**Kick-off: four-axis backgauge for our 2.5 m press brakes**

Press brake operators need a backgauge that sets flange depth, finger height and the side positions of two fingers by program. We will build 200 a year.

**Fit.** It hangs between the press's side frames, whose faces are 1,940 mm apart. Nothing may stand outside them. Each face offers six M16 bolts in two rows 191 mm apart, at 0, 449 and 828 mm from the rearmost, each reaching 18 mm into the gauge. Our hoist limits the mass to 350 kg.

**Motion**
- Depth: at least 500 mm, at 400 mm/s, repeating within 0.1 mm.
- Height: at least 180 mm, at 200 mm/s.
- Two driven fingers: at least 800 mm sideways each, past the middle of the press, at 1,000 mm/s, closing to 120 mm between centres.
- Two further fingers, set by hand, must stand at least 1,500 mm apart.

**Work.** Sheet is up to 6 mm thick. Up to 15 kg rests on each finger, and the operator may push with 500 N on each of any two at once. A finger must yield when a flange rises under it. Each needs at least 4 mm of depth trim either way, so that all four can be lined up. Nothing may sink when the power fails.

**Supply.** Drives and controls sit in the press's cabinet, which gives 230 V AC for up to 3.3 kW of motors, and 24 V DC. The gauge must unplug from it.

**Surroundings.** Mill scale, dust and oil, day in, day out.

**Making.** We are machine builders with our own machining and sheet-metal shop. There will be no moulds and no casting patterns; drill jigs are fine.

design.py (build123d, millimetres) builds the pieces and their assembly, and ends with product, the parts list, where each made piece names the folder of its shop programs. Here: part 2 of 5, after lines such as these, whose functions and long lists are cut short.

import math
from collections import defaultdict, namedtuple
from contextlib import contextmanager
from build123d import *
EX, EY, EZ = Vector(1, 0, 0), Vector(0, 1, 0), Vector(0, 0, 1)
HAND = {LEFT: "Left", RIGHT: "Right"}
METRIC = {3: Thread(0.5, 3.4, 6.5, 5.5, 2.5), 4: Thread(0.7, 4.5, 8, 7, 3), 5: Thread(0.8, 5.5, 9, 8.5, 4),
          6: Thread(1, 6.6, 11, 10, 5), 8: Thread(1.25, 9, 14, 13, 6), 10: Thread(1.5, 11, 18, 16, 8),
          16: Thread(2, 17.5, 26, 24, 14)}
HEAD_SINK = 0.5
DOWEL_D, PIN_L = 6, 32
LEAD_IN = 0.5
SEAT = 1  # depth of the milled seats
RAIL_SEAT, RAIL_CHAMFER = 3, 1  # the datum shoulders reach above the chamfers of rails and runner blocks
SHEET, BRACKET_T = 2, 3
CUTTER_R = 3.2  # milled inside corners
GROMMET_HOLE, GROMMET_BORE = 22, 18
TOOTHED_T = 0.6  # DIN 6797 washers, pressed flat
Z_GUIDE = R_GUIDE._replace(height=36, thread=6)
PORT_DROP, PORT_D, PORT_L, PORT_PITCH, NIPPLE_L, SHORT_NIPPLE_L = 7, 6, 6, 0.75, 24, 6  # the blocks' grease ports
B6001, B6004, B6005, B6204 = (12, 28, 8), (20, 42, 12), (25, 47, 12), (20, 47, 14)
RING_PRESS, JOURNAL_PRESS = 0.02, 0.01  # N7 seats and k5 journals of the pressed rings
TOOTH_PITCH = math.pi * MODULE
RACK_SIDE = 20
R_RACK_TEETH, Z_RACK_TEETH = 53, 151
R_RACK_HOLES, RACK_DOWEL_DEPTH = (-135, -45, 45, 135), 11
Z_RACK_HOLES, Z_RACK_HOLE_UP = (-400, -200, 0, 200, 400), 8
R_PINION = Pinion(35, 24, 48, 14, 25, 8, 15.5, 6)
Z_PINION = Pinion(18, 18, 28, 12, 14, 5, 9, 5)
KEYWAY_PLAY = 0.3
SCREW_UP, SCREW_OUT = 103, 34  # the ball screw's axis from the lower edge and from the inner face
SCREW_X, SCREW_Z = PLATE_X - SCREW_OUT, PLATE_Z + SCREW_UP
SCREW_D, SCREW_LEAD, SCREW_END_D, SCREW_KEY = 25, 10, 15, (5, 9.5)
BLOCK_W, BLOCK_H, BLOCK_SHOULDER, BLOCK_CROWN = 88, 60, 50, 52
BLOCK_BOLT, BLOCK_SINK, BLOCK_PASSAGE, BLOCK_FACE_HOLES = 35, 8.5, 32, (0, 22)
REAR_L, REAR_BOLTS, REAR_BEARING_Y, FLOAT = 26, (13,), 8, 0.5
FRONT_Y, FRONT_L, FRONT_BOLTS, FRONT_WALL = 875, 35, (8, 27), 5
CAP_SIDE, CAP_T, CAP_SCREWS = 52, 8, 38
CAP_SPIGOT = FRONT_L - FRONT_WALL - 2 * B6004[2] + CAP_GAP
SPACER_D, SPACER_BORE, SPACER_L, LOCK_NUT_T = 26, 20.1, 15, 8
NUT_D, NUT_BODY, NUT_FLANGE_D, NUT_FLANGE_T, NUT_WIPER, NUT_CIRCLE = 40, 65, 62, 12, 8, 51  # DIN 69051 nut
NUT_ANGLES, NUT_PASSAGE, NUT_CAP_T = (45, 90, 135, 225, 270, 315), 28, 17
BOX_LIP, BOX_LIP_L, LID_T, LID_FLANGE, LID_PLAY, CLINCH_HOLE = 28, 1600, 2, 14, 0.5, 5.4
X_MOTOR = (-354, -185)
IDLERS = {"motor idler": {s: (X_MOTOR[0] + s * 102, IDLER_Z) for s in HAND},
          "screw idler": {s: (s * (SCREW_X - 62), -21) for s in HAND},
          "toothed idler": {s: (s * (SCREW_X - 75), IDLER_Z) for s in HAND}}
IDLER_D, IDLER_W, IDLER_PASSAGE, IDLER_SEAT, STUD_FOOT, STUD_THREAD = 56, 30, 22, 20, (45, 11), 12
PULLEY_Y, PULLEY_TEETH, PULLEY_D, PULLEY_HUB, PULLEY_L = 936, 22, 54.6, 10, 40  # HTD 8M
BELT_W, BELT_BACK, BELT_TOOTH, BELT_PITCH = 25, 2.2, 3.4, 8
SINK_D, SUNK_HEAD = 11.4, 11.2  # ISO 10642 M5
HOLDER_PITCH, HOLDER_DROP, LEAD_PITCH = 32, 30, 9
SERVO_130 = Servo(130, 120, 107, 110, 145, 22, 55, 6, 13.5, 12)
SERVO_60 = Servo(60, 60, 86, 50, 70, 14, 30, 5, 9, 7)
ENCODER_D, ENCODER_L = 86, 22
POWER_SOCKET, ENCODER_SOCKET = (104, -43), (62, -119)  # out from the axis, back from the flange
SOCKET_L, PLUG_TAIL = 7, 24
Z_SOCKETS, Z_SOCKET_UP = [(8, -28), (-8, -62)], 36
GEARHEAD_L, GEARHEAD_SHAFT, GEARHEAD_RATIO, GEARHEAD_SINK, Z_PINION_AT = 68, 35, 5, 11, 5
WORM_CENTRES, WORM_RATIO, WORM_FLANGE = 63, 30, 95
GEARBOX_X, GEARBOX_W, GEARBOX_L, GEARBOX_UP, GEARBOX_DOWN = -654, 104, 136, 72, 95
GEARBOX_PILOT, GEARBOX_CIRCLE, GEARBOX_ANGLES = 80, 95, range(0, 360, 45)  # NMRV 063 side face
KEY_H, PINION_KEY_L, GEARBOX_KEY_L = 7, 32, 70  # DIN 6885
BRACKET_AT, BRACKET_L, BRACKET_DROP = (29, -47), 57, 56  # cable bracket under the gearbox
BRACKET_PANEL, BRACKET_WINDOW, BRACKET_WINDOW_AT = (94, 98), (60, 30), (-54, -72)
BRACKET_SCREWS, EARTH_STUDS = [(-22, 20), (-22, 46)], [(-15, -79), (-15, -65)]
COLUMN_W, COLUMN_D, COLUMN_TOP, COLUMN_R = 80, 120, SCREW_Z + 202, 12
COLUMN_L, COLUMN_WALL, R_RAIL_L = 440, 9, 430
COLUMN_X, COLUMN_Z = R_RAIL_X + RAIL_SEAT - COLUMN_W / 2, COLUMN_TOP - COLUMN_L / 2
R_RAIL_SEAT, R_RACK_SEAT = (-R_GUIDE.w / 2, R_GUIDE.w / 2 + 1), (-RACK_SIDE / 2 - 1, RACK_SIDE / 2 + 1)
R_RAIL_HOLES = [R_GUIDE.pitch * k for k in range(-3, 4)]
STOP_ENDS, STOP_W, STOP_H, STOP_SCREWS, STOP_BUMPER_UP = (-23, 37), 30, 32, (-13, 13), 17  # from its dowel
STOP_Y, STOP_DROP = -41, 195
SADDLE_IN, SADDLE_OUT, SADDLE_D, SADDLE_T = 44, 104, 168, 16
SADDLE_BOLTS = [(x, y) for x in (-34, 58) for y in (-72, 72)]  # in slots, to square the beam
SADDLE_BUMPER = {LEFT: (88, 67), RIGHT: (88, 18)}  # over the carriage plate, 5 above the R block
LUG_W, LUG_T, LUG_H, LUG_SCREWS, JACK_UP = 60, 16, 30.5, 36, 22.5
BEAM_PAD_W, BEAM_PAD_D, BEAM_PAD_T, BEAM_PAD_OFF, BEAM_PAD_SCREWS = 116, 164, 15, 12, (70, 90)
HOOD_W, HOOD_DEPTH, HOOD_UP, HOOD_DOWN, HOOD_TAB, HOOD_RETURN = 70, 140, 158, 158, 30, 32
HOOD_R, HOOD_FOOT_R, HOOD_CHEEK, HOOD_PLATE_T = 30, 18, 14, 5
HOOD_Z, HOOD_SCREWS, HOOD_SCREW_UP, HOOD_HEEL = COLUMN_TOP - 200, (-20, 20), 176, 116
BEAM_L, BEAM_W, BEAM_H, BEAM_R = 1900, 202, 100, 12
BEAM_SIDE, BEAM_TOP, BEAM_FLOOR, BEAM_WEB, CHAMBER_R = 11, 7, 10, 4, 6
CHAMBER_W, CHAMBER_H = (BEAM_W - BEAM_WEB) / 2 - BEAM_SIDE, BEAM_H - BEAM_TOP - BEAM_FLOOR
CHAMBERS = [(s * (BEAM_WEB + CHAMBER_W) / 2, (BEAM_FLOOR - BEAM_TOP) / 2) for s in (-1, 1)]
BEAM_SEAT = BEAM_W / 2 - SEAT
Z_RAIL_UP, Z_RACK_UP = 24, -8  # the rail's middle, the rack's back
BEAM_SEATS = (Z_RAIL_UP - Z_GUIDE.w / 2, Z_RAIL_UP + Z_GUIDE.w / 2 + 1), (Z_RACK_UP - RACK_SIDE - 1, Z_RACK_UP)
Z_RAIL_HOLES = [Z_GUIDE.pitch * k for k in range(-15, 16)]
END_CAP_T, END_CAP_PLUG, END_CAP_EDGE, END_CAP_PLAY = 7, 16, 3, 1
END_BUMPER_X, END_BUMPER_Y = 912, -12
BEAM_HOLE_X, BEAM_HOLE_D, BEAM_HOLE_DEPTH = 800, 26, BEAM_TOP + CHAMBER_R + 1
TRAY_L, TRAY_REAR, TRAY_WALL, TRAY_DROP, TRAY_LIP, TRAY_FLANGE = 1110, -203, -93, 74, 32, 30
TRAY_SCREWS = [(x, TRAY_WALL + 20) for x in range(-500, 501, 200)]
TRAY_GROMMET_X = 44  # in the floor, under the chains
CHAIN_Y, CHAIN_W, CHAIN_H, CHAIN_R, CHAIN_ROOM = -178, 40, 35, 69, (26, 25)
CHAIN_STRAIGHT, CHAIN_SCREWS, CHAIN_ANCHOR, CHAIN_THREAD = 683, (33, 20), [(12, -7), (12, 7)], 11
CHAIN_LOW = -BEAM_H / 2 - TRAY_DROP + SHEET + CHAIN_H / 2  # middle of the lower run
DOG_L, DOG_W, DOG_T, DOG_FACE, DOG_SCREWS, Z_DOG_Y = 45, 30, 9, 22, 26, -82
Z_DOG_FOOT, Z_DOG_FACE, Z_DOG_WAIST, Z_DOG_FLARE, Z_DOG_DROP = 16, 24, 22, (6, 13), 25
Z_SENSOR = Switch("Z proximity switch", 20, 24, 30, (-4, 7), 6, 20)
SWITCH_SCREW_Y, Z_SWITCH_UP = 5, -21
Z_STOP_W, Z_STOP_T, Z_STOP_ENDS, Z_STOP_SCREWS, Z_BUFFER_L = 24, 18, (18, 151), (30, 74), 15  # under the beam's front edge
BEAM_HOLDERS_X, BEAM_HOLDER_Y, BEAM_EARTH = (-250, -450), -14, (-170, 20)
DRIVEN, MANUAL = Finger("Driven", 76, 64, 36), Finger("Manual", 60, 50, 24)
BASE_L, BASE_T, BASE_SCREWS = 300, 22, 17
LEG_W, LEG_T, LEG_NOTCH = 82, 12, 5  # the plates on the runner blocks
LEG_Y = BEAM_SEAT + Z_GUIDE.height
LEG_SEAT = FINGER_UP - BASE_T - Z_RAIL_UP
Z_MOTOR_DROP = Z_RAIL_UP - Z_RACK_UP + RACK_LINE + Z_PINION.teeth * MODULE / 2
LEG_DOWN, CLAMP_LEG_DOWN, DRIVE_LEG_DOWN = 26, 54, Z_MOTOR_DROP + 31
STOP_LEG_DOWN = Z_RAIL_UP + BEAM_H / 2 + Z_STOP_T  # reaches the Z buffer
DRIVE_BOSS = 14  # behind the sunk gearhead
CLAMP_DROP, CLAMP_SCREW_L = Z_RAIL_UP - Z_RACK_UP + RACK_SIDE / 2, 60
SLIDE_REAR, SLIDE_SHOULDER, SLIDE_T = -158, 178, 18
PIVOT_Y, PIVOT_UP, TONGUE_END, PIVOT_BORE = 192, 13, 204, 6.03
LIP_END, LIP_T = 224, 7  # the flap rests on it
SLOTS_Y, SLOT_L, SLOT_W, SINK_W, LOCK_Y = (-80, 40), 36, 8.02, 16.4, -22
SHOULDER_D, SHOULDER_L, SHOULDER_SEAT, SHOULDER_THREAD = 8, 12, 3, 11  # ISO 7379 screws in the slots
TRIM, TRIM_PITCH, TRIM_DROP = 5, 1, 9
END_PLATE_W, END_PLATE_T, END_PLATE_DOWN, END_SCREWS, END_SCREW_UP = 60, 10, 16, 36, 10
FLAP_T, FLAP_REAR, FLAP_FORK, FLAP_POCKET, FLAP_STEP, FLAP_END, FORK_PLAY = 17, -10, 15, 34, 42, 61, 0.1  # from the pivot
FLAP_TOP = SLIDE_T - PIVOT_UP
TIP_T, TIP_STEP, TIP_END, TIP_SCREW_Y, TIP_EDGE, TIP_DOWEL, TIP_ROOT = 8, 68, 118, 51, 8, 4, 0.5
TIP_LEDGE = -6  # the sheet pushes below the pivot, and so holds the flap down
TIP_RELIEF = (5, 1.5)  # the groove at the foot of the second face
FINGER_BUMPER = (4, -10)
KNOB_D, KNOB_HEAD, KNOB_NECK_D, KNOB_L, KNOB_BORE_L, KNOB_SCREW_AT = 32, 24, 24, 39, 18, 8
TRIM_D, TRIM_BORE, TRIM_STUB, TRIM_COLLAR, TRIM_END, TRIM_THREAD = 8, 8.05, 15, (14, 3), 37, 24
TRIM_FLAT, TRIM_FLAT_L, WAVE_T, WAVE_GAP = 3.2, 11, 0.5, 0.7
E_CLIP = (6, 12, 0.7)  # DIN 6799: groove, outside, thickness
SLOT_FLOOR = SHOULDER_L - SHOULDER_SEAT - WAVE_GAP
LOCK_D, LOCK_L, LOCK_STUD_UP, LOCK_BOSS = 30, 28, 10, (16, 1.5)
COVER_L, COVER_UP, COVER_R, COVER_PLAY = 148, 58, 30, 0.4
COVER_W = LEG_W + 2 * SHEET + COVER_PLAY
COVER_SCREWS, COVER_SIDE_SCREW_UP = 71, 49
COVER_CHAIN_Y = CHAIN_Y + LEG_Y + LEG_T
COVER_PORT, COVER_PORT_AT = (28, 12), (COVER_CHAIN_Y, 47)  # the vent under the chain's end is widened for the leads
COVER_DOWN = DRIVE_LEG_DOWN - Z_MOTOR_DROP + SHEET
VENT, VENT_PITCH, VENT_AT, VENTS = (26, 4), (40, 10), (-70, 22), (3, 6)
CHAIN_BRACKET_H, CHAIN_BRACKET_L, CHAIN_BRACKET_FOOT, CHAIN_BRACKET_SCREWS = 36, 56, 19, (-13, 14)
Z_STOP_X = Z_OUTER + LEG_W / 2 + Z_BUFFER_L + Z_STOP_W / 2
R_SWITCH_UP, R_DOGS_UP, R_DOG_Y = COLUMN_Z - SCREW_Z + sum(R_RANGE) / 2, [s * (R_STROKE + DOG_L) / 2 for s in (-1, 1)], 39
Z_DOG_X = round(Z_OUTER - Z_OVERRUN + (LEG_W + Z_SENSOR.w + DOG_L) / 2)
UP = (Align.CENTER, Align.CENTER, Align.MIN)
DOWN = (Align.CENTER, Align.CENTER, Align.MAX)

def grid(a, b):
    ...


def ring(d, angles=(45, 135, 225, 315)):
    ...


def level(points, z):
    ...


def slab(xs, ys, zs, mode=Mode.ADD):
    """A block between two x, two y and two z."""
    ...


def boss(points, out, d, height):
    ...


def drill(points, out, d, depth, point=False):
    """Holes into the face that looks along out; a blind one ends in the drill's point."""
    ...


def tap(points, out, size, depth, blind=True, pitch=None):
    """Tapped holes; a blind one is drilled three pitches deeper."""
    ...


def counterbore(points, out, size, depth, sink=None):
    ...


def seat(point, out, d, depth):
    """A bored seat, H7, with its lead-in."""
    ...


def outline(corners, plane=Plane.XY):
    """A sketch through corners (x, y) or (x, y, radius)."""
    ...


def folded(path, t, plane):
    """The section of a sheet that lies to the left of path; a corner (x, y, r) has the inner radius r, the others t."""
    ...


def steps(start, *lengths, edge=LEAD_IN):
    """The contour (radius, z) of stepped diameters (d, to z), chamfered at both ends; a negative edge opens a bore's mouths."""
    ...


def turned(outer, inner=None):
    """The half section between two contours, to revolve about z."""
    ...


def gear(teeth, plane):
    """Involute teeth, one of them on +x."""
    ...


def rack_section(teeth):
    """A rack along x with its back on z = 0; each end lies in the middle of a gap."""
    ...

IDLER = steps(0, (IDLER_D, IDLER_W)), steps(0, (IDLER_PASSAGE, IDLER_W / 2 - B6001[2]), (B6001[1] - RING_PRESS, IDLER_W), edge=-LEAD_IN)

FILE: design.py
def make_column():
    """Rail on +x, rack on -y. The holes are the same from both ends, so one piece serves left and right."""
    with BuildPart() as column:
        with BuildSketch():
            RectangleRounded(COLUMN_W, COLUMN_D, COLUMN_R)
            RectangleRounded(COLUMN_W - 2 * COLUMN_WALL, COLUMN_D - 2 * COLUMN_WALL, COLUMN_R - COLUMN_WALL, mode=Mode.SUBTRACT)
        extrude(amount=COLUMN_L / 2, both=True)
        slab((COLUMN_W / 2 - RAIL_SEAT, COLUMN_W), R_RAIL_SEAT, (-COLUMN_L, COLUMN_L), Mode.SUBTRACT)
        slab(R_RACK_SEAT, (SEAT - COLUMN_D / 2, -COLUMN_D), (-COLUMN_L, COLUMN_L), Mode.SUBTRACT)
        tap([(COLUMN_W / 2, 0, z) for z in R_RAIL_HOLES], EX, 6, COLUMN_WALL, blind=False)  # HGR25 rail
        tap([(COLUMN_W / 2, R_DOG_Y, z + s * DOG_SCREWS / 2) for z in R_DOGS_UP for s in (-1, 1)], EX, 5, COLUMN_WALL, blind=False)
        tap([(COLUMN_W / 2, STOP_Y, s * STOP_DROP + z) for z in STOP_SCREWS for s in (-1, 1)], EX, 8, COLUMN_WALL, blind=False)
        drill([(COLUMN_W / 2, STOP_Y, s * STOP_DROP) for s in (-1, 1)], EX, DOWEL_D, COLUMN_WALL)
        tap([(x, -COLUMN_D / 2, s * (HOOD_Z + HOOD_SCREW_UP - COLUMN_Z)) for x in HOOD_SCREWS for s in (-1, 1)], -EY, 6, COLUMN_WALL, blind=False)
        drill([(0, -COLUMN_D / 2, 0)], -EY, DOWEL_D, COLUMN_WALL)
        drill([(0, -COLUMN_D / 2, z) for z in R_RACK_HOLES], -EY, METRIC[6].clear, COLUMN_WALL)
        drill([(0, COLUMN_D / 2, z) for z in R_RACK_HOLES], EY, 14, COLUMN_WALL)  # the way in for the rack's screws
    return column.part


def make_saddle():
    """Welded on the column, then faced square to the rail seat; +x outward."""
    with BuildPart() as saddle:
        with BuildSketch():
            with Locations(((SADDLE_OUT - SADDLE_IN) / 2, 0)):
                Rectangle(SADDLE_IN + SADDLE_OUT, SADDLE_D)
            with Locations(*SADDLE_BOLTS):
                SlotOverall(13, METRIC[8].clear, rotation=90, mode=Mode.SUBTRACT)
        extrude(amount=SADDLE_T)
        drill([(0, 0, SADDLE_T)], EZ, 40, SADDLE_T)  # vents the column
        tap(level(SADDLE_BUMPER.values(), SADDLE_T), EZ, 6, SADDLE_T, blind=False)
        for s in (-1, 1):
            tap([(x, s * SADDLE_D / 2, SADDLE_T / 2) for x in (-LUG_SCREWS / 2, LUG_SCREWS / 2)], EY * s, 6, 13)
    return saddle.part


def make_column_stop():
    """One on the column carries the bumper that meets one on the carriage plate at the top of the stroke"""
    with BuildPart() as stop:
        slab(STOP_ENDS, (-STOP_W / 2, STOP_W / 2), (0, STOP_H))
        counterbore([(x, 0, STOP_H) for x in STOP_SCREWS], EZ, 8, STOP_H)
        drill([(0, 0, STOP_H)], EZ, DOWEL_D, STOP_H)
        tap([(STOP_ENDS[1], 0, STOP_BUMPER_UP)], EX, 6, 14)
    return stop.part


def make_jack_lug():
    """Carries the screw that shifts the beam on its saddle; y up."""
    with BuildPart() as lug:
        extrude(outline([(-LUG_W / 2, 0), (LUG_W / 2, 0), (LUG_W / 2, LUG_H - 10), (LUG_W / 2 - 10, LUG_H),
                         (10 - LUG_W / 2, LUG_H), (-LUG_W / 2, LUG_H - 10)]), LUG_T)
        counterbore([(s * LUG_SCREWS / 2, SADDLE_T / 2, LUG_T) for s in (-1, 1)], EZ, 6, LUG_T)
        tap([(0, JACK_UP, LUG_T)], EZ, 8, LUG_T, blind=False)
    return lug.part


def make_beam_pad():
    with BuildPart() as pad:
        Box(BEAM_PAD_W, BEAM_PAD_D, BEAM_PAD_T, align=UP)
        counterbore(level(grid(*BEAM_PAD_SCREWS), 0), -EZ, 8, BEAM_PAD_T)
        tap([(x - BEAM_PAD_OFF, y, 0) for x, y in SADDLE_BOLTS], -EZ, 8, BEAM_PAD_T, blind=False)
    return pad.part


def make_hood():
    """Covers rack and pinion from behind. Origin: on the column's rear face, 20 above its middle."""
    path = [(HOOD_RETURN - HOOD_DEPTH, SHEET - HOOD_DOWN), (SHEET - HOOD_DEPTH, SHEET - HOOD_DOWN, HOOD_FOOT_R - SHEET),
            (SHEET - HOOD_DEPTH, HOOD_UP - SHEET, HOOD_R - SHEET), (-HOOD_PLATE_T, HOOD_UP - SHEET)]
    with BuildPart() as hood:
        extrude(folded(path, SHEET, Plane.YZ), HOOD_W / 2 - HOOD_PLATE_T, both=True)
    return hood.part


def make_hood_cheek():
    """The narrow side of the hood, which carries it; x toward the column, y up."""
    inner = HOOD_CHEEK - HOOD_DEPTH
    with BuildPart() as cheek:
        extrude(outline([(-HOOD_PLATE_T, HOOD_UP), (-HOOD_DEPTH, HOOD_UP, HOOD_R), (-HOOD_DEPTH, -HOOD_DOWN, HOOD_FOOT_R),
                         (HOOD_RETURN - HOOD_DEPTH, -HOOD_DOWN), (HOOD_RETURN - HOOD_DEPTH, HOOD_CHEEK - HOOD_DOWN, 2),
                         (inner, HOOD_CHEEK - HOOD_DOWN, HOOD_FOOT_R - HOOD_CHEEK), (inner, HOOD_UP - HOOD_CHEEK, HOOD_R - HOOD_CHEEK),
                         (-HOOD_PLATE_T, HOOD_UP - HOOD_CHEEK)]), HOOD_PLATE_T)
    return cheek.part


def make_hood_plate():
    """Straddles the rack's upper end; the hood is welded on it. y up."""
    w, fork, low, top = HOOD_W / 2, RACK_SIDE / 2 + 2, HOOD_HEEL, HOOD_UP + HOOD_TAB
    half = [(fork, HOOD_UP - SHEET, 1), (fork, low), (w, low, 3), (w, top, 3)]
    with BuildPart() as plate:
        extrude(outline(half + [(-c[0], *c[1:]) for c in half[::-1]]), HOOD_PLATE_T)
        drill([(x, HOOD_SCREW_UP, HOOD_PLATE_T) for x in HOOD_SCREWS], EZ, METRIC[6].clear, HOOD_PLATE_T)
    return plate.part


def make_cable_bracket():
    """Hangs under the gearbox; the R motor's leads pass its window. Origin: its upper rear corner."""
    t = BRACKET_T
    with BuildPart() as bracket:
        extrude(folded([(0, -BRACKET_DROP), (0, 0), (-34, 0)], t, Plane.XZ.offset(-4 * t)), BRACKET_L - 4 * t, dir=EY)
        extrude(folded([(-BRACKET_PANEL[0], 0), (0, 0), (0, BRACKET_L)], t, Plane.XY.offset(-BRACKET_DROP)), BRACKET_DROP - 6 * t, dir=EZ)
        slab((-BRACKET_PANEL[0], -3 * t), (0, t), (-BRACKET_PANEL[1], -BRACKET_DROP))
        with BuildSketch(Plane.XZ):
            with Locations(BRACKET_WINDOW_AT):
                RectangleRounded(*BRACKET_WINDOW, 3)
            with Locations(*EARTH_STUDS):
                Circle(METRIC[5].clear / 2)
        extrude(amount=-t, mode=Mode.SUBTRACT)
        drill(level(BRACKET_SCREWS, 0), EZ, METRIC[6].clear, t)
    return bracket.part


# ---------------------------------------------------------------- beam: made pieces

def beam_section():
    """Two chambers; the rib on each side gives rail and rack their shoulders"""
    with BuildSketch(Plane.YZ) as sketch:
        RectangleRounded(BEAM_W, BEAM_H, BEAM_R)
        with Locations((0, (BEAM_SEATS[0][0] + Z_RACK_UP) / 2)):
            Rectangle(2 * (BEAM_SEAT + RAIL_SEAT), BEAM_SEATS[0][0] - Z_RACK_UP + 2 * SEAT)
        with Locations(*CHAMBERS):
            RectangleRounded(CHAMBER_W, CHAMBER_H, CHAMBER_R, mode=Mode.SUBTRACT)
    return sketch.sketch


def make_beam():
    """An extrusion with milled seats for the HGR25 rails, the rack and the clamp screws."""
    under = -BEAM_H / 2
    with BuildPart() as beam:
        extrude(beam_section(), BEAM_L / 2, both=True)
        drill([(s * BEAM_HOLE_X, 0, BEAM_H / 2) for s in (-1, 1)], EZ, BEAM_HOLE_D, BEAM_HOLE_DEPTH)
        for s in (-1, 1):
            for low, high in BEAM_SEATS:
                slab((-BEAM_L / 2, BEAM_L / 2), (s * BEAM_SEAT, s * BEAM_W), (low, high), Mode.SUBTRACT)
            tap([(x, s * BEAM_SEAT, Z_RAIL_UP) for x in Z_RAIL_HOLES], EY * s, 6, BEAM_SIDE, blind=False)
        tap([(x + s * Z_RACK_TEETH * TOOTH_PITCH / 2, -BEAM_SEAT, Z_RACK_UP - Z_RACK_HOLE_UP) for s in (-1, 1) for x in Z_RACK_HOLES],
            -EY, 6, BEAM_SIDE, blind=False)
        tap([(s * END_BUMPER_X, END_BUMPER_Y, BEAM_H / 2) for s in (-1, 1)], EZ, 6, BEAM_TOP, blind=False)
        tap([(s * (COLUMN_X + BEAM_PAD_OFF) + x, y, under) for s in (-1, 1) for x, y in grid(*BEAM_PAD_SCREWS)], -EZ, 8, BEAM_FLOOR, blind=False)
        tap([(s * Z_STOP_X, y, under) for s in (-1, 1) for y in Z_STOP_SCREWS], -EZ, 8, BEAM_FLOOR, blind=False)
        fittings = (TRAY_SCREWS + [BEAM_EARTH] + [(s * Z_DOG_X + k * DOG_SCREWS / 2, Z_DOG_Y) for s in (-1, 1) for k in (-1, 1)]
                    + [(x + k * HOLDER_PITCH / 2, BEAM_HOLDER_Y) for x in BEAM_HOLDERS_X for k in (-1, 1)])
        tap(level(fittings, under), -EZ, 5, BEAM_FLOOR, blind=False)
        drill([(s * (BEAM_L - END_CAP_PLUG) / 2, y, under) for s in (-1, 1) for y, _ in CHAMBERS], -EZ, METRIC[5].clear, BEAM_FLOOR)
    return beam.part


END_CAP_SCREWS = [(x, BEAM_FLOOR - BEAM_H / 2, -END_CAP_PLUG / 2) for x, _ in CHAMBERS]


def make_beam_end_cap():
    """Its two plugs lie on the floors of the beam's chambers and are screwed from below"""
    with BuildPart() as cap:
        with BuildSketch():
            RectangleRounded(BEAM_W, BEAM_H, BEAM_R)
        extrude(amount=END_CAP_T)
        fillet(cap.edges().group_by(Axis.Z)[-1], END_CAP_EDGE)
        with BuildSketch():
            with Locations(*[(x, y - END_CAP_PLAY / 2) for x, y in CHAMBERS]):
                RectangleRounded(CHAMBER_W - END_CAP_PLAY, CHAMBER_H - END_CAP_PLAY, CHAMBER_R)
        extrude(amount=-END_CAP_PLUG)
        tap(END_CAP_SCREWS, -EY, 5, 12)
    return cap.part


def make_z_stop():
    """Reaches out from under the beam into the way of a driven finger's front plate. Origin: under the beam's middle"""
    with BuildPart() as stop:
        slab((-Z_STOP_W / 2, Z_STOP_W / 2), Z_STOP_ENDS, (-Z_STOP_T, 0))
        counterbore([(0, y, -Z_STOP_T) for y in Z_STOP_SCREWS], -EZ, 8, Z_STOP_T)
    return stop.part


def make_z_buffer():
    with BuildPart() as buffer:
        Box(Z_BUFFER_L, Z_STOP_T, Z_STOP_T, align=DOWN)
    return buffer.part


def make_chain_tray():
    """Origin: the middle of the beam's underside."""
    wall = TRAY_WALL + SHEET
    path = [(TRAY_REAR, TRAY_LIP - TRAY_DROP), (TRAY_REAR, -TRAY_DROP), (wall, -TRAY_DROP), (wall, -SHEET), (TRAY_WALL + TRAY_FLANGE, -SHEET)]
    with BuildPart() as tray:
        extrude(folded(path, SHEET, Plane.YZ), TRAY_L / 2, both=True)
        fillet([e for e in tray.edges().filter_by(Axis.Y) if abs(e.center().Z + TRAY_DROP - TRAY_LIP) < 0.01], 10)
        drill(level(TRAY_SCREWS, 0), EZ, 6, SHEET)
        drill([(s * x, CHAIN_Y + y, -TRAY_DROP) for s in (-1, 1) for x, y in CHAIN_ANCHOR], -EZ, METRIC[5].clear, SHEET)
        drill([(s * TRAY_GROMMET_X, CHAIN_Y, -TRAY_DROP) for s in (-1, 1)], -EZ, GROMMET_HOLE, SHEET)
    return tray.part


def make_switch_dog():
    with BuildPart() as dog:
        slab((-DOG_L / 2, DOG_L / 2), (DOG_FACE - DOG_W, DOG_FACE), (0, DOG_T))
        counterbore([(s * DOG_SCREWS / 2, 0, DOG_T) for s in (-1, 1)], EZ, 5, DOG_T)
    return dog.part


def make_z_switch_dog():
    """Hangs from the beam in front of the Z switch's face; the pinion runs into its waist as the buffer gives. z down"""
    waist, w = Z_DOG_WAIST / 2, DOG_L / 2
    half = [(waist, Z_DOG_FLARE[0]), (w, Z_DOG_FLARE[1], SHEET), (w, Z_DOG_DROP, SHEET)]
    with BuildPart() as dog:
        with BuildSketch():
            RectangleRounded(DOG_L, Z_DOG_FOOT, SHEET)
        extrude(amount=SHEET)
        extrude(folded([(0, 0), (Z_DOG_FACE, 0), (Z_DOG_FACE, Z_DOG_DROP)], SHEET, Plane.YZ), waist, both=True)
        extrude(outline(half + [(-c[0], *c[1:]) for c in half[::-1]], Plane.XZ.offset(-Z_DOG_FACE)), SHEET, dir=-EY)
        drill([(s * DOG_SCREWS / 2, 0, SHEET) for s in (-1, 1)], EZ, METRIC[5].clear, SHEET)
    return dog.part


# ---------------------------------------------------------------- fingers: made pieces

CHAIN_UP = CHAIN_LOW + 2 * CHAIN_R - Z_RAIL_UP  # the chain's upper run above the rail


def block_plate(finger, down):
    """The plate on an HGL25CA block, notched for the finger's base. Origin: the middle of the block's face; y up."""
    notch = finger.base / 2 + 0.1
    with BuildPart() as plate:
        slab((-LEG_W / 2, LEG_W / 2), (-down, LEG_SEAT + LEG_NOTCH), (0, LEG_T))
        slab((-notch, notch), (LEG_SEAT, LEG_SEAT + LEG_NOTCH), (0, LEG_T), Mode.SUBTRACT)
        counterbore(level(grid(Z_GUIDE.along, Z_GUIDE.across), LEG_T), EZ, 6, LEG_T, LEG_T - Z_GUIDE.thread)
        tap([(s * BASE_SCREWS / 2, LEG_SEAT, LEG_T / 2) for s in (-1, 1)], EY, 5, 11)
    return plate.part


def make_manual_rear_plate():
    return block_plate(MANUAL, LEG_DOWN)


def make_driven_front_plate():
    return block_plate(DRIVEN, STOP_LEG_DOWN)


def make_clamp_plate():
    """The front plate of a hand-set finger, with the thread of its clamp screw."""
    blank = block_plate(MANUAL, CLAMP_LEG_DOWN)
    with BuildPart() as plate:
        add(blank)
        tap([(0, -CLAMP_DROP, LEG_T)], EZ, 8, LEG_T, blind=False)
    return plate.part


def make_drive_plate():
    """The rear plate of a driven finger: it carries gearhead, cover, chain bracket and switch, on either hand."""
    blank, floor, room = block_plate(DRIVEN, DRIVE_LEG_DOWN), LEG_T - GEARHEAD_SINK, SERVO_60.flange / 2 + 0.5
    pocket = [(room, -DRIVE_LEG_DOWN), (room, room - Z_MOTOR_DROP, CUTTER_R), (-room, room - Z_MOTOR_DROP, CUTTER_R), (-room, -DRIVE_LEG_DOWN)]
    with BuildPart() as plate:
        add(blank)
        slab((-LEG_W / 2, LEG_W / 2), (-DRIVE_LEG_DOWN, -LEG_DOWN), (-DRIVE_BOSS, 0))
        fillet(plate.edges().filter_by(Axis.Z).group_by(Axis.Y)[0], SHEET + 1)  # clear of the cover's bends
        extrude(outline(pocket, Plane.XY.offset(floor)), GEARHEAD_SINK, mode=Mode.SUBTRACT)
        seat((0, -Z_MOTOR_DROP, floor), EZ, SERVO_60.pilot, floor + DRIVE_BOSS)  # 60 gearhead flange
        counterbore([(x, y - Z_MOTOR_DROP, -DRIVE_BOSS) for x, y in ring(SERVO_60.circle)], -EZ, 5, floor + DRIVE_BOSS)
        tap([(x, y + CHAIN_UP, LEG_T) for x, y in grid(COVER_W + 2 * CHAIN_BRACKET_SCREWS[0], CHAIN_BRACKET_SCREWS[1])], EZ, 4, LEG_T, blind=False)
        tap([(s * COVER_SCREWS / 2, -DRIVE_LEG_DOWN, LEG_T / 2) for s in (-1, 1)], -EY, 4, 7.5)
        for s in (-1, 1):
            tap([(s * LEG_W / 2, Z_SWITCH_UP - Z_MOTOR_DROP + z, -DRIVE_BOSS / 2) for z in Z_SENSOR.screws], EX * s, 3, 7)
            tap([(s * LEG_W / 2, COVER_SIDE_SCREW_UP - Z_MOTOR_DROP, LEG_T / 2)], EX * s, 4, 7.5)
    return plate.part


def finger_base(finger):
    """Bridges the beam. Origin: the middle of its top."""
    with BuildPart() as base:
        Box(finger.base, BASE_L, BASE_T, align=DOWN)
        counterbore(level(grid(BASE_SCREWS, 2 * LEG_Y + LEG_T), 0), EZ, 5, BASE_T)
        tap([(0, y, 0) for y in SLOTS_Y], EZ, 6, BASE_T, blind=False)
        for y in SLOTS_Y:
            seat((0, y, 0), EZ, SHOULDER_D, SHOULDER_SEAT)  # ISO 7379
        if finger == DRIVEN:
            tap([(0, LOCK_Y, 0)], EZ, 8, BASE_T, blind=False)
        tap([(0, -BASE_L / 2, -TRIM_DROP)], -EY, TRIM_D, TRIM_THREAD + 2, pitch=TRIM_PITCH)
        tap([(finger.base / 2, *FINGER_BUMPER)], EX, 6, 14)
    return base.part


def make_manual_base():
    return finger_base(MANUAL)


def make_driven_base():
    return finger_base(DRIVEN)


def finger_slide(finger):
    """Guided by the ground shoulders of two screws in its slots."""
    w, t = finger.slide / 2, finger.tongue / 2
    half = [(w, SLIDE_REAR), (w, SLIDE_SHOULDER), (t, SLIDE_SHOULDER, CUTTER_R), (t, TONGUE_END, CUTTER_R + 1)]
    with BuildPart() as slide:
        extrude(outline(half + [(-c[0], *c[1:]) for c in half[::-1]]), SLIDE_T)
        extrude(outline([(-t, PIVOT_Y), (t, PIVOT_Y), (t, LIP_END, CUTTER_R + 1), (-t, LIP_END, CUTTER_R + 1)]), LIP_T)
        with BuildSketch():
            with Locations(*[(0, y) for y in SLOTS_Y]):
                SlotOverall(2 * TRIM + SHOULDER_D, SLOT_W, rotation=90)
            if finger == DRIVEN:
                with Locations((0, LOCK_Y)):
                    SlotOverall(2 * TRIM + 8.4, 8.4, rotation=90)
        extrude(amount=SLIDE_T, mode=Mode.SUBTRACT)
        with BuildSketch(Plane.XY.offset(SLIDE_T)):
            with Locations(*[(0, y) for y in SLOTS_Y]):
                SlotOverall(SLOT_L, SINK_W, rotation=90)
        extrude(amount=SLOT_FLOOR - SLIDE_T, mode=Mode.SUBTRACT)
        drill([(t, PIVOT_Y, PIVOT_UP)], EX, DOWEL_D, finger.tongue)
        tap([(0, PIVOT_Y, SLIDE_T)], EZ, 4, SLIDE_T, blind=False)
        tap([(s * END_SCREWS / 2, SLIDE_REAR, END_SCREW_UP) for s in (-1, 1)], -EY, 5, 14)
    return slide.part


def make_manual_slide():
    return finger_slide(MANUAL)


def make_driven_slide():
    return finger_slide(DRIVEN)


def finger_flap(finger):
    """Forked round the slide's tongue; it swings up when a flange rises under the tip. Origin: the pivot."""
    w, t, low = finger.slide / 2, (finger.tongue + FORK_PLAY) / 2, Plane.XY.offset(FLAP_TOP - FLAP_T)
    half = [(t, FLAP_FORK, CUTTER_R), (t, FLAP_REAR, CUTTER_R + 1), (w, FLAP_REAR), (w, FLAP_END)]
    with BuildPart() as flap:
        extrude(outline(half + [(-c[0], *c[1:]) for c in half[::-1]], low), FLAP_T)
        extrude(outline([(-t, 0), (t, 0), (t, FLAP_POCKET, CUTTER_R), (-t, FLAP_POCKET, CUTTER_R)], low),
                LIP_T - SLIDE_T + FLAP_T, mode=Mode.SUBTRACT)
        slab((-w, w), (FLAP_STEP, FLAP_END), (FLAP_TOP - TIP_T, FLAP_TOP), Mode.SUBTRACT)
        drill([(w, 0, 0)], EX, PIVOT_BORE, finger.slide)
        tap([(s * (w - TIP_EDGE), TIP_SCREW_Y, FLAP_TOP) for s in (-1, 1)], EZ, 5, FLAP_T, blind=False)
        drill([(0, TIP_SCREW_Y, FLAP_TOP)], EZ, TIP_DOWEL, FLAP_T)
    return flap.part


def make_manual_flap():
    return finger_flap(MANUAL)


def make_driven_flap():
    return finger_flap(DRIVEN)

def finger_tip(finger, stock):
    """Two gauging faces, 50 apart; stock is left on them for grinding. Origin: the flap's pivot."""
    top, lap, sole, back = FLAP_TOP, FLAP_TOP - TIP_T, TIP_LEDGE - TIP_T, FLAP_END + TIP_ROOT
    brink, floor = TIP_STEP + TIP_RELIEF[0], TIP_LEDGE - TIP_RELIEF[1]
    side = [(FLAP_STEP, top), (FLAP_STEP, lap), (back, lap, TIP_ROOT), (back, sole), (TIP_END + stock, sole), (TIP_END + stock, TIP_LEDGE),
            (brink, TIP_LEDGE), (brink, floor, TIP_ROOT), (TIP_STEP + stock, floor, TIP_ROOT), (TIP_STEP + stock, top)]
    with BuildPart() as tip:
        extrude(outline(side, Plane.YZ), finger.slide / 2, both=True)
        counterbore([(s * (finger.slide / 2 - TIP_EDGE), TIP_SCREW_Y, top) for s in (-1, 1)], EZ, 5, TIP_T, 5)
        drill([(0, TIP_SCREW_Y, top)], EZ, TIP_DOWEL + 0.2, TIP_T)
    return tip.part


def make_manual_tip(stock=0):
    return finger_tip(MANUAL, stock)


def make_driven_tip(stock=0):
    return finger_tip(DRIVEN, stock)


def make_end_plate():
    """On the slide's rear end; z rearward, y up."""
    with BuildPart() as plate:
        slab((-END_PLATE_W / 2, END_PLATE_W / 2), (-END_PLATE_DOWN, SLIDE_T), (0, END_PLATE_T))
        fillet(plate.edges().filter_by(Axis.Z), 2)
        counterbore([(s * END_SCREWS / 2, END_SCREW_UP, END_PLATE_T) for s in (-1, 1)], EZ, 5, END_PLATE_T)
        drill([(0, -TRIM_DROP, END_PLATE_T)], EZ, TRIM_BORE, END_PLATE_T)
    return plate.part


TRIM_REAR = -TRIM_COLLAR[1] - TRIM_STUB
TRIM_CLIP = END_PLATE_T + WAVE_GAP
TRIM_GROOVE = (E_CLIP[0], TRIM_CLIP - 0.05, TRIM_CLIP + E_CLIP[2])  # DIN 6799
TRIM_SCREW = steps(TRIM_REAR, (TRIM_D - 0.05, -TRIM_COLLAR[1]), (TRIM_COLLAR[0], 0), (TRIM_D, TRIM_GROOVE[1]), TRIM_GROOVE[::2],
                   (TRIM_D, TRIM_END), edge=0.7)


def make_trim_screw():
    """Its collar, behind the end plate at z = 0, takes the gauging push; the knob's set screw bears on the flat."""
    with BuildPart() as screw:
        revolve(turned(TRIM_SCREW), Axis.Z)
        slab((TRIM_FLAT, TRIM_D), (-TRIM_D, TRIM_D), (TRIM_REAR, TRIM_REAR + TRIM_FLAT_L), Mode.SUBTRACT)
    return screw.part


TRIM_KNOB = steps(0, (KNOB_NECK_D, KNOB_L - KNOB_HEAD), (KNOB_D, KNOB_L), edge=1)
LOCK_KNOB = steps(0, LOCK_BOSS, (LOCK_D, LOCK_L), edge=1)


def make_trim_knob():
    """The head is knurled."""
    with BuildPart() as knob:
        revolve(turned(TRIM_KNOB), Axis.Z)
        drill([(0, 0, 0)], -EZ, TRIM_D, KNOB_BORE_L, point=True)
        tap([(KNOB_NECK_D / 2, 0, KNOB_SCREW_AT)], EX, 4, KNOB_NECK_D / 2, blind=False)
    return knob.part


def make_lock_knob():
    """It bears on its small boss, so that little of the hand's torque is lost."""
    with BuildPart() as knob:
        revolve(turned(LOCK_KNOB), Axis.Z)
        drill([(0, 0, LOCK_L)], EZ, METRIC[8].counterbore, 8 + HEAD_SINK)
        tap([(0, 0, LOCK_L)], EZ, 8, LOCK_L, blind=False)
    return knob.part


def make_motor_cover(side, drilled=True):
    """Floor and vented sides, which wrap the drive plate's edges. Origin: the Z motor's axis on that plate's rear face."""
    w = COVER_W / 2
    with BuildPart() as cover:
        extrude(folded([(-w, COVER_UP), (-w, -COVER_DOWN), (w, -COVER_DOWN), (w, COVER_UP)], SHEET, Plane.XZ), COVER_L, both=True)
        extrude(outline([(LEG_T, -COVER_DOWN), (LEG_T, COVER_UP), (-COVER_L, COVER_UP, COVER_R), (-COVER_L, -COVER_DOWN)], Plane.YZ),
                w, both=True, mode=Mode.INTERSECT)
        with BuildSketch(Plane.YZ):
            with Locations(VENT_AT), GridLocations(*VENT_PITCH, *VENTS):
                SlotOverall(*VENT)
        extrude(amount=w, both=True, mode=Mode.SUBTRACT)
        with BuildSketch(Plane.YZ):  # on the chain's side only
            with Locations((LEG_T / 2, COVER_SIDE_SCREW_UP)):
                Circle(METRIC[4].clear / 2)
            with Locations(COVER_PORT_AT):
                SlotOverall(*COVER_PORT)
        extrude(amount=side * w, mode=Mode.SUBTRACT)
        if drilled:  # after bending
            drill([(s * COVER_SCREWS / 2, LEG_T / 2, -COVER_DOWN) for s in (-1, 1)], -EZ, METRIC[4].clear, SHEET)
    return cover.part


def make_motor_cover_top():
    """Top and back in one, welded between the sides."""
    path = [(0, COVER_UP), (-COVER_L, COVER_UP, COVER_R - SHEET), (-COVER_L, 2 * SHEET - COVER_DOWN)]
    with BuildPart() as top:
        extrude(folded(path, SHEET, Plane.YZ), COVER_W / 2 - SHEET, both=True)
    return top.part


def make_chain_bracket(drilled=True):
    """Takes the chain's moving end on its +x face. Origin: its outer corner on the drive plate."""
    with BuildPart() as bracket:
        extrude(folded([(0, -CHAIN_BRACKET_L), (0, 0), (-CHAIN_BRACKET_FOOT, 0)], BRACKET_T, Plane.XY), CHAIN_BRACKET_H / 2, both=True)
        drill([(0, COVER_CHAIN_Y, 0)], EX, GROMMET_HOLE, BRACKET_T)
        drill([(0, COVER_CHAIN_Y + y, z) for y, z in grid(*CHAIN_SCREWS)], EX, METRIC[4].clear, BRACKET_T)
        if drilled:  # after bending
            drill([(CHAIN_BRACKET_SCREWS[0], 0, s * CHAIN_BRACKET_SCREWS[1] / 2) for s in (-1, 1)], EY, METRIC[4].clear, BRACKET_T)
    return bracket.part


# ---------------------------------------------------------------- bought parts

def hex_socket(z, across, depth):
    extrude(outline(ring(across / math.cos(math.pi / 6), range(0, 360, 60)), Plane.XY.offset(z)), depth, dir=-EZ, mode=Mode.SUBTRACT)


def make_cap_screw(size, length):
    head, tip = METRIC[size].head / 2, min(0.12 * size, 0.6)
    with BuildPart() as screw:
        revolve(turned([(size / 2 - tip, -length), (size / 2, tip - length), (size / 2, 0), (head, 0), (head, 0.9 * size), (0.9 * head, size)]), Axis.Z)
        hex_socket(size, METRIC[size].key, 0.55 * size)
    return screw.part


def make_sunk_screw(size, length):
    """Origin: on the face that it is sunk into."""
    top = (SUNK_HEAD - SINK_D) / 2
    with BuildPart() as screw:
        revolve(turned([(size / 2 - 0.5, top - length), (size / 2, top - length + 0.5), (size / 2, (size - SINK_D) / 2), (SUNK_HEAD / 2, top)]), Axis.Z)
        hex_socket(top, 3, 2)
    return screw.part


def make_shoulder_screw():
    with BuildPart() as screw:
        revolve(turned(steps(-SHOULDER_THREAD, (6, 0), (SHOULDER_D - 0.02, SHOULDER_L), (13, SHOULDER_L + 5.5))), Axis.Z)
        hex_socket(SHOULDER_L + 5.5, 4, 3.3)
    return screw.part


def make_set_screw(size, length):
    with BuildPart() as screw:
        revolve(turned([(0.38 * size, -length), (size / 2, 0.12 * size - length), (size / 2, 0)]), Axis.Z)
        hex_socket(0, size / 2, 0.39 * length)
    return screw.part


def make_dowel(d, length):
    with BuildPart() as pin:
        revolve(turned(steps(0, (d, length), edge=d / 10)), Axis.Z)
    return pin.part


def make_ring(bore, outside, length):
    with BuildPart() as part:
        Cylinder(outside / 2, length, align=UP)
        Hole(bore / 2)
    return part.part


def make_inner_ring(bore, outside, width):
    return make_ring(bore, bore + 0.32 * (outside - bore), width)


def make_outer_ring(bore, outside, width):
    return make_ring(bore + 0.32 * (outside - bore) + 0.4, outside, width)


def make_nut(size, across, height):
    with BuildPart() as nut:
        with BuildSketch():
            RegularPolygon(across / 2, 6, major_radius=False)
            Circle(size / 2, mode=Mode.SUBTRACT)
        extrude(amount=height)
    return nut.part


def make_lock_nut():
    with BuildPart() as nut:
        revolve(turned(steps(0, (32, LOCK_NUT_T), edge=1), steps(0, (B6004[0], LOCK_NUT_T), edge=0)), Axis.Z)
        with PolarLocations(16, 4):
            Box(4, 4, LOCK_NUT_T, align=UP, mode=Mode.SUBTRACT)
    return nut.part


def make_weld_nut():
    with BuildPart() as nut:
        with BuildSketch():
            RectangleRounded(14, 14, 1)
            Circle(4, mode=Mode.SUBTRACT)
        extrude(amount=6.5)
    return nut.part


def make_clinch_nut():
    with BuildPart() as nut:
        revolve(turned(steps(-0.9, (CLINCH_HOLE, 0), (7.9, 2), edge=0), steps(-0.9, (4, 2), edge=0)), Axis.Z)
    return nut.part


def make_circlip(groove, width, t):
    """DIN 471: widest opposite its lugs."""
    with BuildPart() as clip:
        with BuildSketch():
            with Locations((-0.3 * width, 0)):
                Circle(groove / 2 + 0.7 * width)
            with Locations(*ring(groove + width, (-16, 16))):
                Circle(0.6 * width)
                Circle(0.3 * width, mode=Mode.SUBTRACT)
            Circle(groove / 2, mode=Mode.SUBTRACT)
            Rectangle(groove, width, align=(Align.MIN, Align.CENTER), mode=Mode.SUBTRACT)
        extrude(amount=t)
    return clip.part


def make_e_clip():
    groove, outside, t = E_CLIP
    with BuildPart() as clip:
        with BuildSketch():
            Circle(outside / 2)
            Circle(groove / 2, mode=Mode.SUBTRACT)
            Rectangle(outside, 5.3, align=(Align.MIN, Align.CENTER), mode=Mode.SUBTRACT)
        extrude(amount=t)
    return clip.part


def make_toothed_washer():
    with BuildPart() as washer:
        with BuildSketch():
            Circle(5)
            Circle(2.65, mode=Mode.SUBTRACT)
            with PolarLocations(5, 8):
                Rectangle(2.4, 1, mode=Mode.SUBTRACT)
        extrude(amount=TOOTHED_T)
    return washer.part


def make_grease_nipple(length):
    with BuildPart() as nipple:
        revolve(turned(steps(1.5 - PORT_L, (PORT_D, length - 4), (4.5, length - 3), (6.5, length), edge=0.8)), Axis.Z)
        with BuildSketch():
            RegularPolygon(4, 6, major_radius=False)
        extrude(amount=length - 4)
    return nipple.part


def make_key(length):
    with BuildPart() as key:
        with BuildSketch(Plane.YZ):
            SlotOverall(length, R_PINION.key_w, rotation=90)
        extrude(amount=KEY_H)
    return key.part


def rail_section(guide, play=0):
    w, h = guide.w / 2 + play, guide.h
    half = [(w - RAIL_CHAMFER, 0), (w, RAIL_CHAMFER), (w, 0.3 * h + play), (w - 3, 0.42 * h + play), (w - 3, 0.58 * h - play),
            (w, 0.7 * h - play), (w, h - 1.5 + play), (w - 1.5, h + play)]
    return outline(half + [(-y, z) for y, z in half[::-1]], Plane.YZ)


def make_rail(guide, length, holes):
    with BuildPart() as rail:
        extrude(rail_section(guide), length / 2, both=True)
        counterbore([(x, 0, guide.h) for x in holes], EZ, guide.screw, guide.h, guide.sink)
    return rail.part


def make_runner_block(guide):
    """Steel body, end caps with screwed-on seals, and a grease port. Origin: on the rail's underside."""
    w = guide.block_w / 2
    with BuildPart() as block:
        slab((-guide.length / 2, guide.length / 2), (0.7 - w, w - 0.7), (guide.gap, guide.height - 1))
        chamfer(block.edges().filter_by(Axis.X).group_by(Axis.Z)[-1], 2)
        slab((-guide.steel / 2, guide.steel / 2), (-w, w), (guide.gap, guide.height))
        extrude(rail_section(guide, 0.02), guide.length, both=True, mode=Mode.SUBTRACT)
        drill(level(grid(guide.along, guide.across), guide.height), EZ, guide.screw, guide.thread + 1)
        for s in (-1, 1):
            drill([(s * guide.length / 2, 0, guide.height - PORT_DROP)], EX * s, PORT_D, PORT_L)
            drill([(s * guide.length / 2, k * (w - 7), guide.h - 4) for k in (-1, 1)], EX * s, 5, 1)
    return block.part


def make_r_rack():
    with BuildPart() as rack:
        extrude(rack_section(R_RACK_TEETH), RACK_SIDE / 2, both=True)
        tap([(x, 0, 0) for x in R_RACK_HOLES], -EZ, 6, 10)
        drill([(0, 0, 0)], -EZ, DOWEL_D, RACK_DOWEL_DEPTH, point=True)  # a dowel takes the lifting force
    return rack.part


def make_z_rack():
    with BuildPart() as rack:
        extrude(rack_section(Z_RACK_TEETH), RACK_SIDE / 2, both=True)
        counterbore([(x, RACK_SIDE / 2, Z_RACK_HOLE_UP) for x in Z_RACK_HOLES], EY, 6, RACK_SIDE)
    return rack.part


def pinion(size):
    """Hub first along z; keyway to DIN 6885 and set screw on +x. The teeth are induction hardened."""
    length = size.hub_l + size.width
    with BuildPart() as wheel:
        Cylinder(size.hub_d / 2, size.hub_l, align=UP)
        extrude(gear(size.teeth, Plane.XY.offset(size.hub_l)), size.width, dir=EZ)
        seat((0, 0, length), EZ, size.bore, length)
        seat((0, 0, 0), -EZ, size.bore, length)
        slab((0, size.key_top + KEYWAY_PLAY), (-size.key_w / 2, size.key_w / 2), (0, length), Mode.SUBTRACT)
        tap([(size.hub_d / 2, 0, size.hub_l / 2)], EX, size.screw, size.hub_d / 2, blind=False)
    return wheel.part


def make_r_pinion():
    return pinion(R_PINION)


def make_z_pinion():
    return pinion(Z_PINION)


def make_ball_screw():
    """With finished ends and the pulley's key; z is the distance from the side plate's rear end."""
    thread_end, end = FRONT_Y + FRONT_WALL, PULLEY_Y + PULLEY_L
    with BuildPart() as screw:
        revolve(turned(steps(3, (B6004[0], REAR_BEARING_Y - 1.3), (19, REAR_BEARING_Y), (B6004[0], REAR_BEARING_Y + B6004[2] + FLOAT),
                             (SCREW_D, thread_end), (B6004[0], PULLEY_Y), (SCREW_END_D - 0.02, end), edge=1)), Axis.Z)
        slab((0, SCREW_KEY[1]), (-SCREW_KEY[0] / 2, SCREW_KEY[0] / 2), (PULLEY_Y + 2, end - 4))
    return screw.part


def support_housing(length, bolts):
    """Of a BF20 or BK20 support unit; z along the screw, +x toward the side plate."""
    top, shoulder = SCREW_OUT - BLOCK_H, SCREW_OUT - BLOCK_SHOULDER
    with BuildPart() as block:
        slab((shoulder, SCREW_OUT), (-BLOCK_W / 2, BLOCK_W / 2), (0, length))
        slab((top, shoulder), (-BLOCK_CROWN / 2, BLOCK_CROWN / 2), (0, length))
        drill([(0, 0, 0)], -EZ, BLOCK_PASSAGE, length)
        drill([(x, y, 0) for x in BLOCK_FACE_HOLES for y in (-BLOCK_BOLT, BLOCK_BOLT)], -EZ, METRIC[6].clear, length)
        counterbore([(shoulder, y, z) for y in (-BLOCK_BOLT, BLOCK_BOLT) for z in bolts], -EX, 8, BLOCK_H, BLOCK_SINK)
        drill([(SCREW_OUT, 0, length / 2)], EX, DOWEL_D, 10, point=True)
    return block.part


def make_rear_bearing_block():
    """The screw floats in its 6004 bearing."""
    housing = support_housing(REAR_L, REAR_BOLTS)
    with BuildPart() as block:
        add(housing)
        seat((0, 0, 0), -EZ, B6004[1] - RING_PRESS, REAR_BEARING_Y + B6004[2])
    return block.part


def make_front_bearing_block():
    """Takes the thrust in two 7004 bearings"""
    housing = support_housing(FRONT_L, FRONT_BOLTS)
    with BuildPart() as block:
        add(housing)
        seat((0, 0, FRONT_L), EZ, B6004[1], FRONT_L - FRONT_WALL)
        tap(level(grid(CAP_SCREWS, CAP_SCREWS), FRONT_L), EZ, 5, 10)
    return block.part


def make_bearing_cap():
    with BuildPart() as cap:
        with BuildSketch():
            RectangleRounded(CAP_SIDE, CAP_SIDE, 4)
        extrude(amount=CAP_T)
        boss([(0, 0, 0)], -EZ, B6004[1] - 0.2, CAP_SPIGOT)
        drill([(0, 0, CAP_T)], EZ, BLOCK_PASSAGE, CAP_T + CAP_SPIGOT)
        drill(level(grid(CAP_SCREWS, CAP_SCREWS), CAP_T), EZ, METRIC[5].clear, CAP_T)
    return cap.part


def make_ball_nut():
    with BuildPart() as nut:
        revolve(turned(steps(-NUT_BODY, (NUT_D - 0.04, 0), (NUT_FLANGE_D, NUT_FLANGE_T), (NUT_D - 1, NUT_FLANGE_T + NUT_WIPER))), Axis.Z)
        slab((-24, 24), (-NUT_FLANGE_D, NUT_FLANGE_D), (-NUT_BODY, NUT_BODY), Mode.INTERSECT)
        Hole(SCREW_D / 2 + 0.1)
        drill(level(ring(NUT_CIRCLE, NUT_ANGLES), NUT_FLANGE_T), EZ, METRIC[6].clear, NUT_FLANGE_T)
    return nut.part


def make_pulley(bore, key_w, key_top):
    with BuildPart() as pulley:
        revolve(turned(steps(0, (40, PULLEY_HUB), (60, PULLEY_HUB + 1.5), (PULLEY_D, PULLEY_L - 1.5), (60, PULLEY_L), edge=0),
                       steps(0, (bore, PULLEY_L), edge=-LEAD_IN)), Axis.Z)
        with Locations((0, 0, PULLEY_HUB + 1.5)), PolarLocations(PULLEY_D / 2 - 0.9, PULLEY_TEETH):
            Cylinder(2.7, PULLEY_L - PULLEY_HUB - 3, align=UP, mode=Mode.SUBTRACT)
        slab((0, key_top + KEYWAY_PLAY), (-key_w / 2, key_w / 2), (0, PULLEY_L), Mode.SUBTRACT)
        drill([(20, 0, PULLEY_HUB / 2)], EX, 5, 20)
    return pulley.part


def make_toothed_idler():
    with BuildPart() as pulley:
        revolve(turned(steps(0, (60, 1.5), (PULLEY_D, IDLER_W - 1.5), (60, IDLER_W), edge=0), IDLER[1]), Axis.Z)
        with Locations((0, 0, 1.5)), PolarLocations(PULLEY_D / 2 - 0.9, PULLEY_TEETH):
            Cylinder(2.7, IDLER_W - 3, align=UP, mode=Mode.SUBTRACT)
    return pulley.part


def belt_wheels():
    """Centre and radius of each wheel along the belt; the radius is negative where its back runs on a plain idler."""
    toothed, plain = PULLEY_D / 2, -IDLER_D / 2 - BELT_BACK
    left, right = ([(IDLERS["screw idler"][s], plain), ((s * SCREW_X, 0), toothed), (IDLERS["toothed idler"][s], toothed),
                    (IDLERS["motor idler"][s], plain)] for s in HAND)
    return [*left, (X_MOTOR, toothed), *right[::-1]]


def make_belt():
    wheels = [(Vector(*centre), r) for centre, r in belt_wheels()]
    outward = [(b - a).normalized().rotate(Axis.Z, -math.degrees(math.acos((ra - rb) / (b - a).length)))
               for (a, ra), (b, rb) in zip(wheels, wheels[1:] + wheels[:1])]
    with BuildPart() as belt:
        with BuildSketch(Plane.XZ):
            for back, mode in ((BELT_BACK, Mode.ADD), (0, Mode.SUBTRACT)):
                with BuildLine():
                    for k, (centre, r) in enumerate(wheels):
                        (onward, next_r), came, goes = wheels[(k + 1) % len(wheels)], outward[k - 1], outward[k]
                        start, end = centre + goes * (r + back), onward + goes * (next_r + back)
                        TangentArc(centre + came * (r + back), start, tangent=EZ.cross(came))
                        along = (end - start).normalized()
                        teeth = [] if back else range(20, int((end - start).length) - 20, BELT_PITCH)
                        Polyline(start, *[start + along * (s + u) - goes * v for s in teeth
                                          for u, v in ((-2.6, 0), (-1.3, BELT_TOOTH), (1.3, BELT_TOOTH), (2.6, 0))], end)
                make_face(mode=mode)
        extrude(amount=BELT_W / 2, both=True)
    return belt.part


def servo_case(size):
    """Flange, pilot and stator housing, with the room for the rotor. Origin: the flange's face; the shaft points to +z."""
    with BuildPart() as case:
        with BuildSketch():
            RectangleRounded(size.flange, size.flange, size.flange / 9)
        extrude(amount=-size.flange_t)
        with BuildSketch():
            RectangleRounded(size.body, size.body, size.body / 10)
            with Locations(*grid(size.body, size.body)):
                RectangleRounded(*[size.body - size.circle * math.sqrt(0.5) + size.flange_t + 5] * 2, size.flange_t / 2 + 2, mode=Mode.SUBTRACT)
        extrude(amount=-size.length)
        boss([(0, 0, 0)], EZ, size.pilot - 0.04, 3)
        drill([(0, 0, 3)], EZ, size.shaft + 0.1, size.length - 4)
        drill([(0, 0, -18)], EZ, size.body / 2 + 1, size.length - 42)
        drill(level(ring(size.circle), 0), EZ, METRIC[8 if size == SERVO_130 else 5].clear, size.flange_t)
    return case.part


def make_servo():
    """130 frame, with ribs, end shield, encoder cap and both sockets on +x."""
    case, half, back = servo_case(SERVO_130), SERVO_130.body / 2, -SERVO_130.length
    with BuildPart() as servo:
        add(case)
        with BuildSketch(Plane.XY.offset(back + 14)):
            with PolarLocations(half, 4), Locations((0, -34), (0, 34)):
                Rectangle(5, 6)
        extrude(amount=SERVO_130.length - 30, mode=Mode.SUBTRACT)
        with BuildSketch(Plane.XY.offset(back + 13)):
            Rectangle(2 * half, 2 * half)
            Rectangle(2 * half - 2, 2 * half - 2, mode=Mode.SUBTRACT)
        extrude(amount=1, mode=Mode.SUBTRACT)
        revolve(turned([(ENCODER_D / 2, back - ENCODER_L, 3), (ENCODER_D / 2, back - 3), (54, back - 3), (54, back)]), Axis.Z)
        boss(level(ring(124, (35, 125, 215, 305)), back), -EZ, 8, 4)
        slab((half - 3, POWER_SOCKET[0] - 14), (-24, 24), (POWER_SOCKET[1] - 22, POWER_SOCKET[1] + 22))
        for (out, z), d, base in ((POWER_SOCKET, 22, half), (ENCODER_SOCKET, 12, ENCODER_D / 2 - 3)):
            boss([(base, 0, z)], EX, d + 4, out - base - SOCKET_L)
            boss([(base, 0, z)], EX, d, out - base)
    return servo.part


def make_z_servo():
    """60 frame, with its two sockets on +y."""
    case = servo_case(SERVO_60)
    with BuildPart() as servo:
        add(case)
        for x, z in Z_SOCKETS:
            slab((x - 7, x + 7), (SERVO_60.body / 2, Z_SOCKET_UP + 7), (z - 14, z))
            slab((x - 5, x + 5), (Z_SOCKET_UP - 4, Z_SOCKET_UP + 4), (z - SOCKET_L, z), Mode.SUBTRACT)
    return servo.part


def make_rotor(size):
    with BuildPart() as rotor:
        revolve(turned(steps(7.1 - size.length, (size.shaft, 24.1 - size.length), (size.body / 2, -18.1), (size.shaft - 0.02, size.reach))), Axis.Z)
        slab((0, size.key_top), (-size.key_w / 2, size.key_w / 2), (size.reach / 4, size.reach - 3))
    return rotor.part


def make_angle_plug(d):
    """Screws on a socket of that diameter; the lead leaves along +x."""
    with BuildPart() as plug:
        revolve(turned(steps(0, (d + 4, SOCKET_L + 2), (d, SOCKET_L + d), edge=1)), Axis.Z)
        boss([(0, 0, SOCKET_L + d / 2)], EX, 0.7 * d, PLUG_TAIL)
        drill([(0, 0, 0)], -EZ, d, SOCKET_L + 1)
    return plug.part


def make_z_plug():
    with BuildPart() as plug:
        Box(10, 8, SOCKET_L, align=DOWN)
        Box(12, 11, SOCKET_L, align=UP)
    return plug.part


def keyed_bore(z, out, bore, key_w, key_top, depth):
    drill([(0, 0, z)], out, bore, depth)
    slab((0, key_top + KEYWAY_PLAY), (-key_w / 2, key_w / 2), (z, z - out.Z * depth), Mode.SUBTRACT)


def make_gearhead():
    with BuildPart() as case:
        with BuildSketch():
            RectangleRounded(SERVO_60.flange, SERVO_60.flange, 4)
        extrude(amount=-GEARHEAD_L)
        boss([(0, 0, 0)], EZ, SERVO_60.pilot - 0.04, 3)
        drill([(0, 0, -GEARHEAD_L)], -EZ, SERVO_60.pilot, 3.5)
        drill([(0, 0, -GEARHEAD_L)], -EZ, 26.1, GEARHEAD_L - 16)
        drill([(0, 0, -4)], EZ, 44, 13)
        drill([(0, 0, 5)], EZ, 18.1, 10)
        drill(level(ring(SERVO_60.circle), 0), EZ, 5, 12)
        drill(level(ring(SERVO_60.circle), -GEARHEAD_L), -EZ, 5, 12)
    return case.part


def make_gearhead_output():
    with BuildPart() as carrier:
        revolve(turned(steps(-9, (40, -4.1), (18, Z_PINION_AT), (Z_PINION.bore - 0.02, GEARHEAD_SHAFT))), Axis.Z)
        slab((0, Z_PINION.key_top), (-Z_PINION.key_w / 2, Z_PINION.key_w / 2), (Z_PINION_AT + 2, GEARHEAD_SHAFT - 3))
    return carrier.part


def make_gearhead_sun():
    with BuildPart() as sun:
        revolve(turned(steps(3.5 - GEARHEAD_L, (26, -17), (10, -9.1))), Axis.Z)
        keyed_bore(-GEARHEAD_L, -EZ, SERVO_60.shaft, SERVO_60.key_w, SERVO_60.key_top, SERVO_60.reach)
    return sun.part


GEARBOX_SIDE_HOLES = [(-GEARBOX_W / 2, y, z) for y, z in ring(GEARBOX_CIRCLE, GEARBOX_ANGLES)]
GEARBOX_MOTOR_HOLES = [(x, -WORM_FLANGE, z - WORM_CENTRES) for x, z in ring(SERVO_130.circle)]
GEARBOX_FOOT_HOLES = [(BRACKET_AT[0] + x, BRACKET_AT[1] + y, -GEARBOX_DOWN) for x, y in BRACKET_SCREWS]
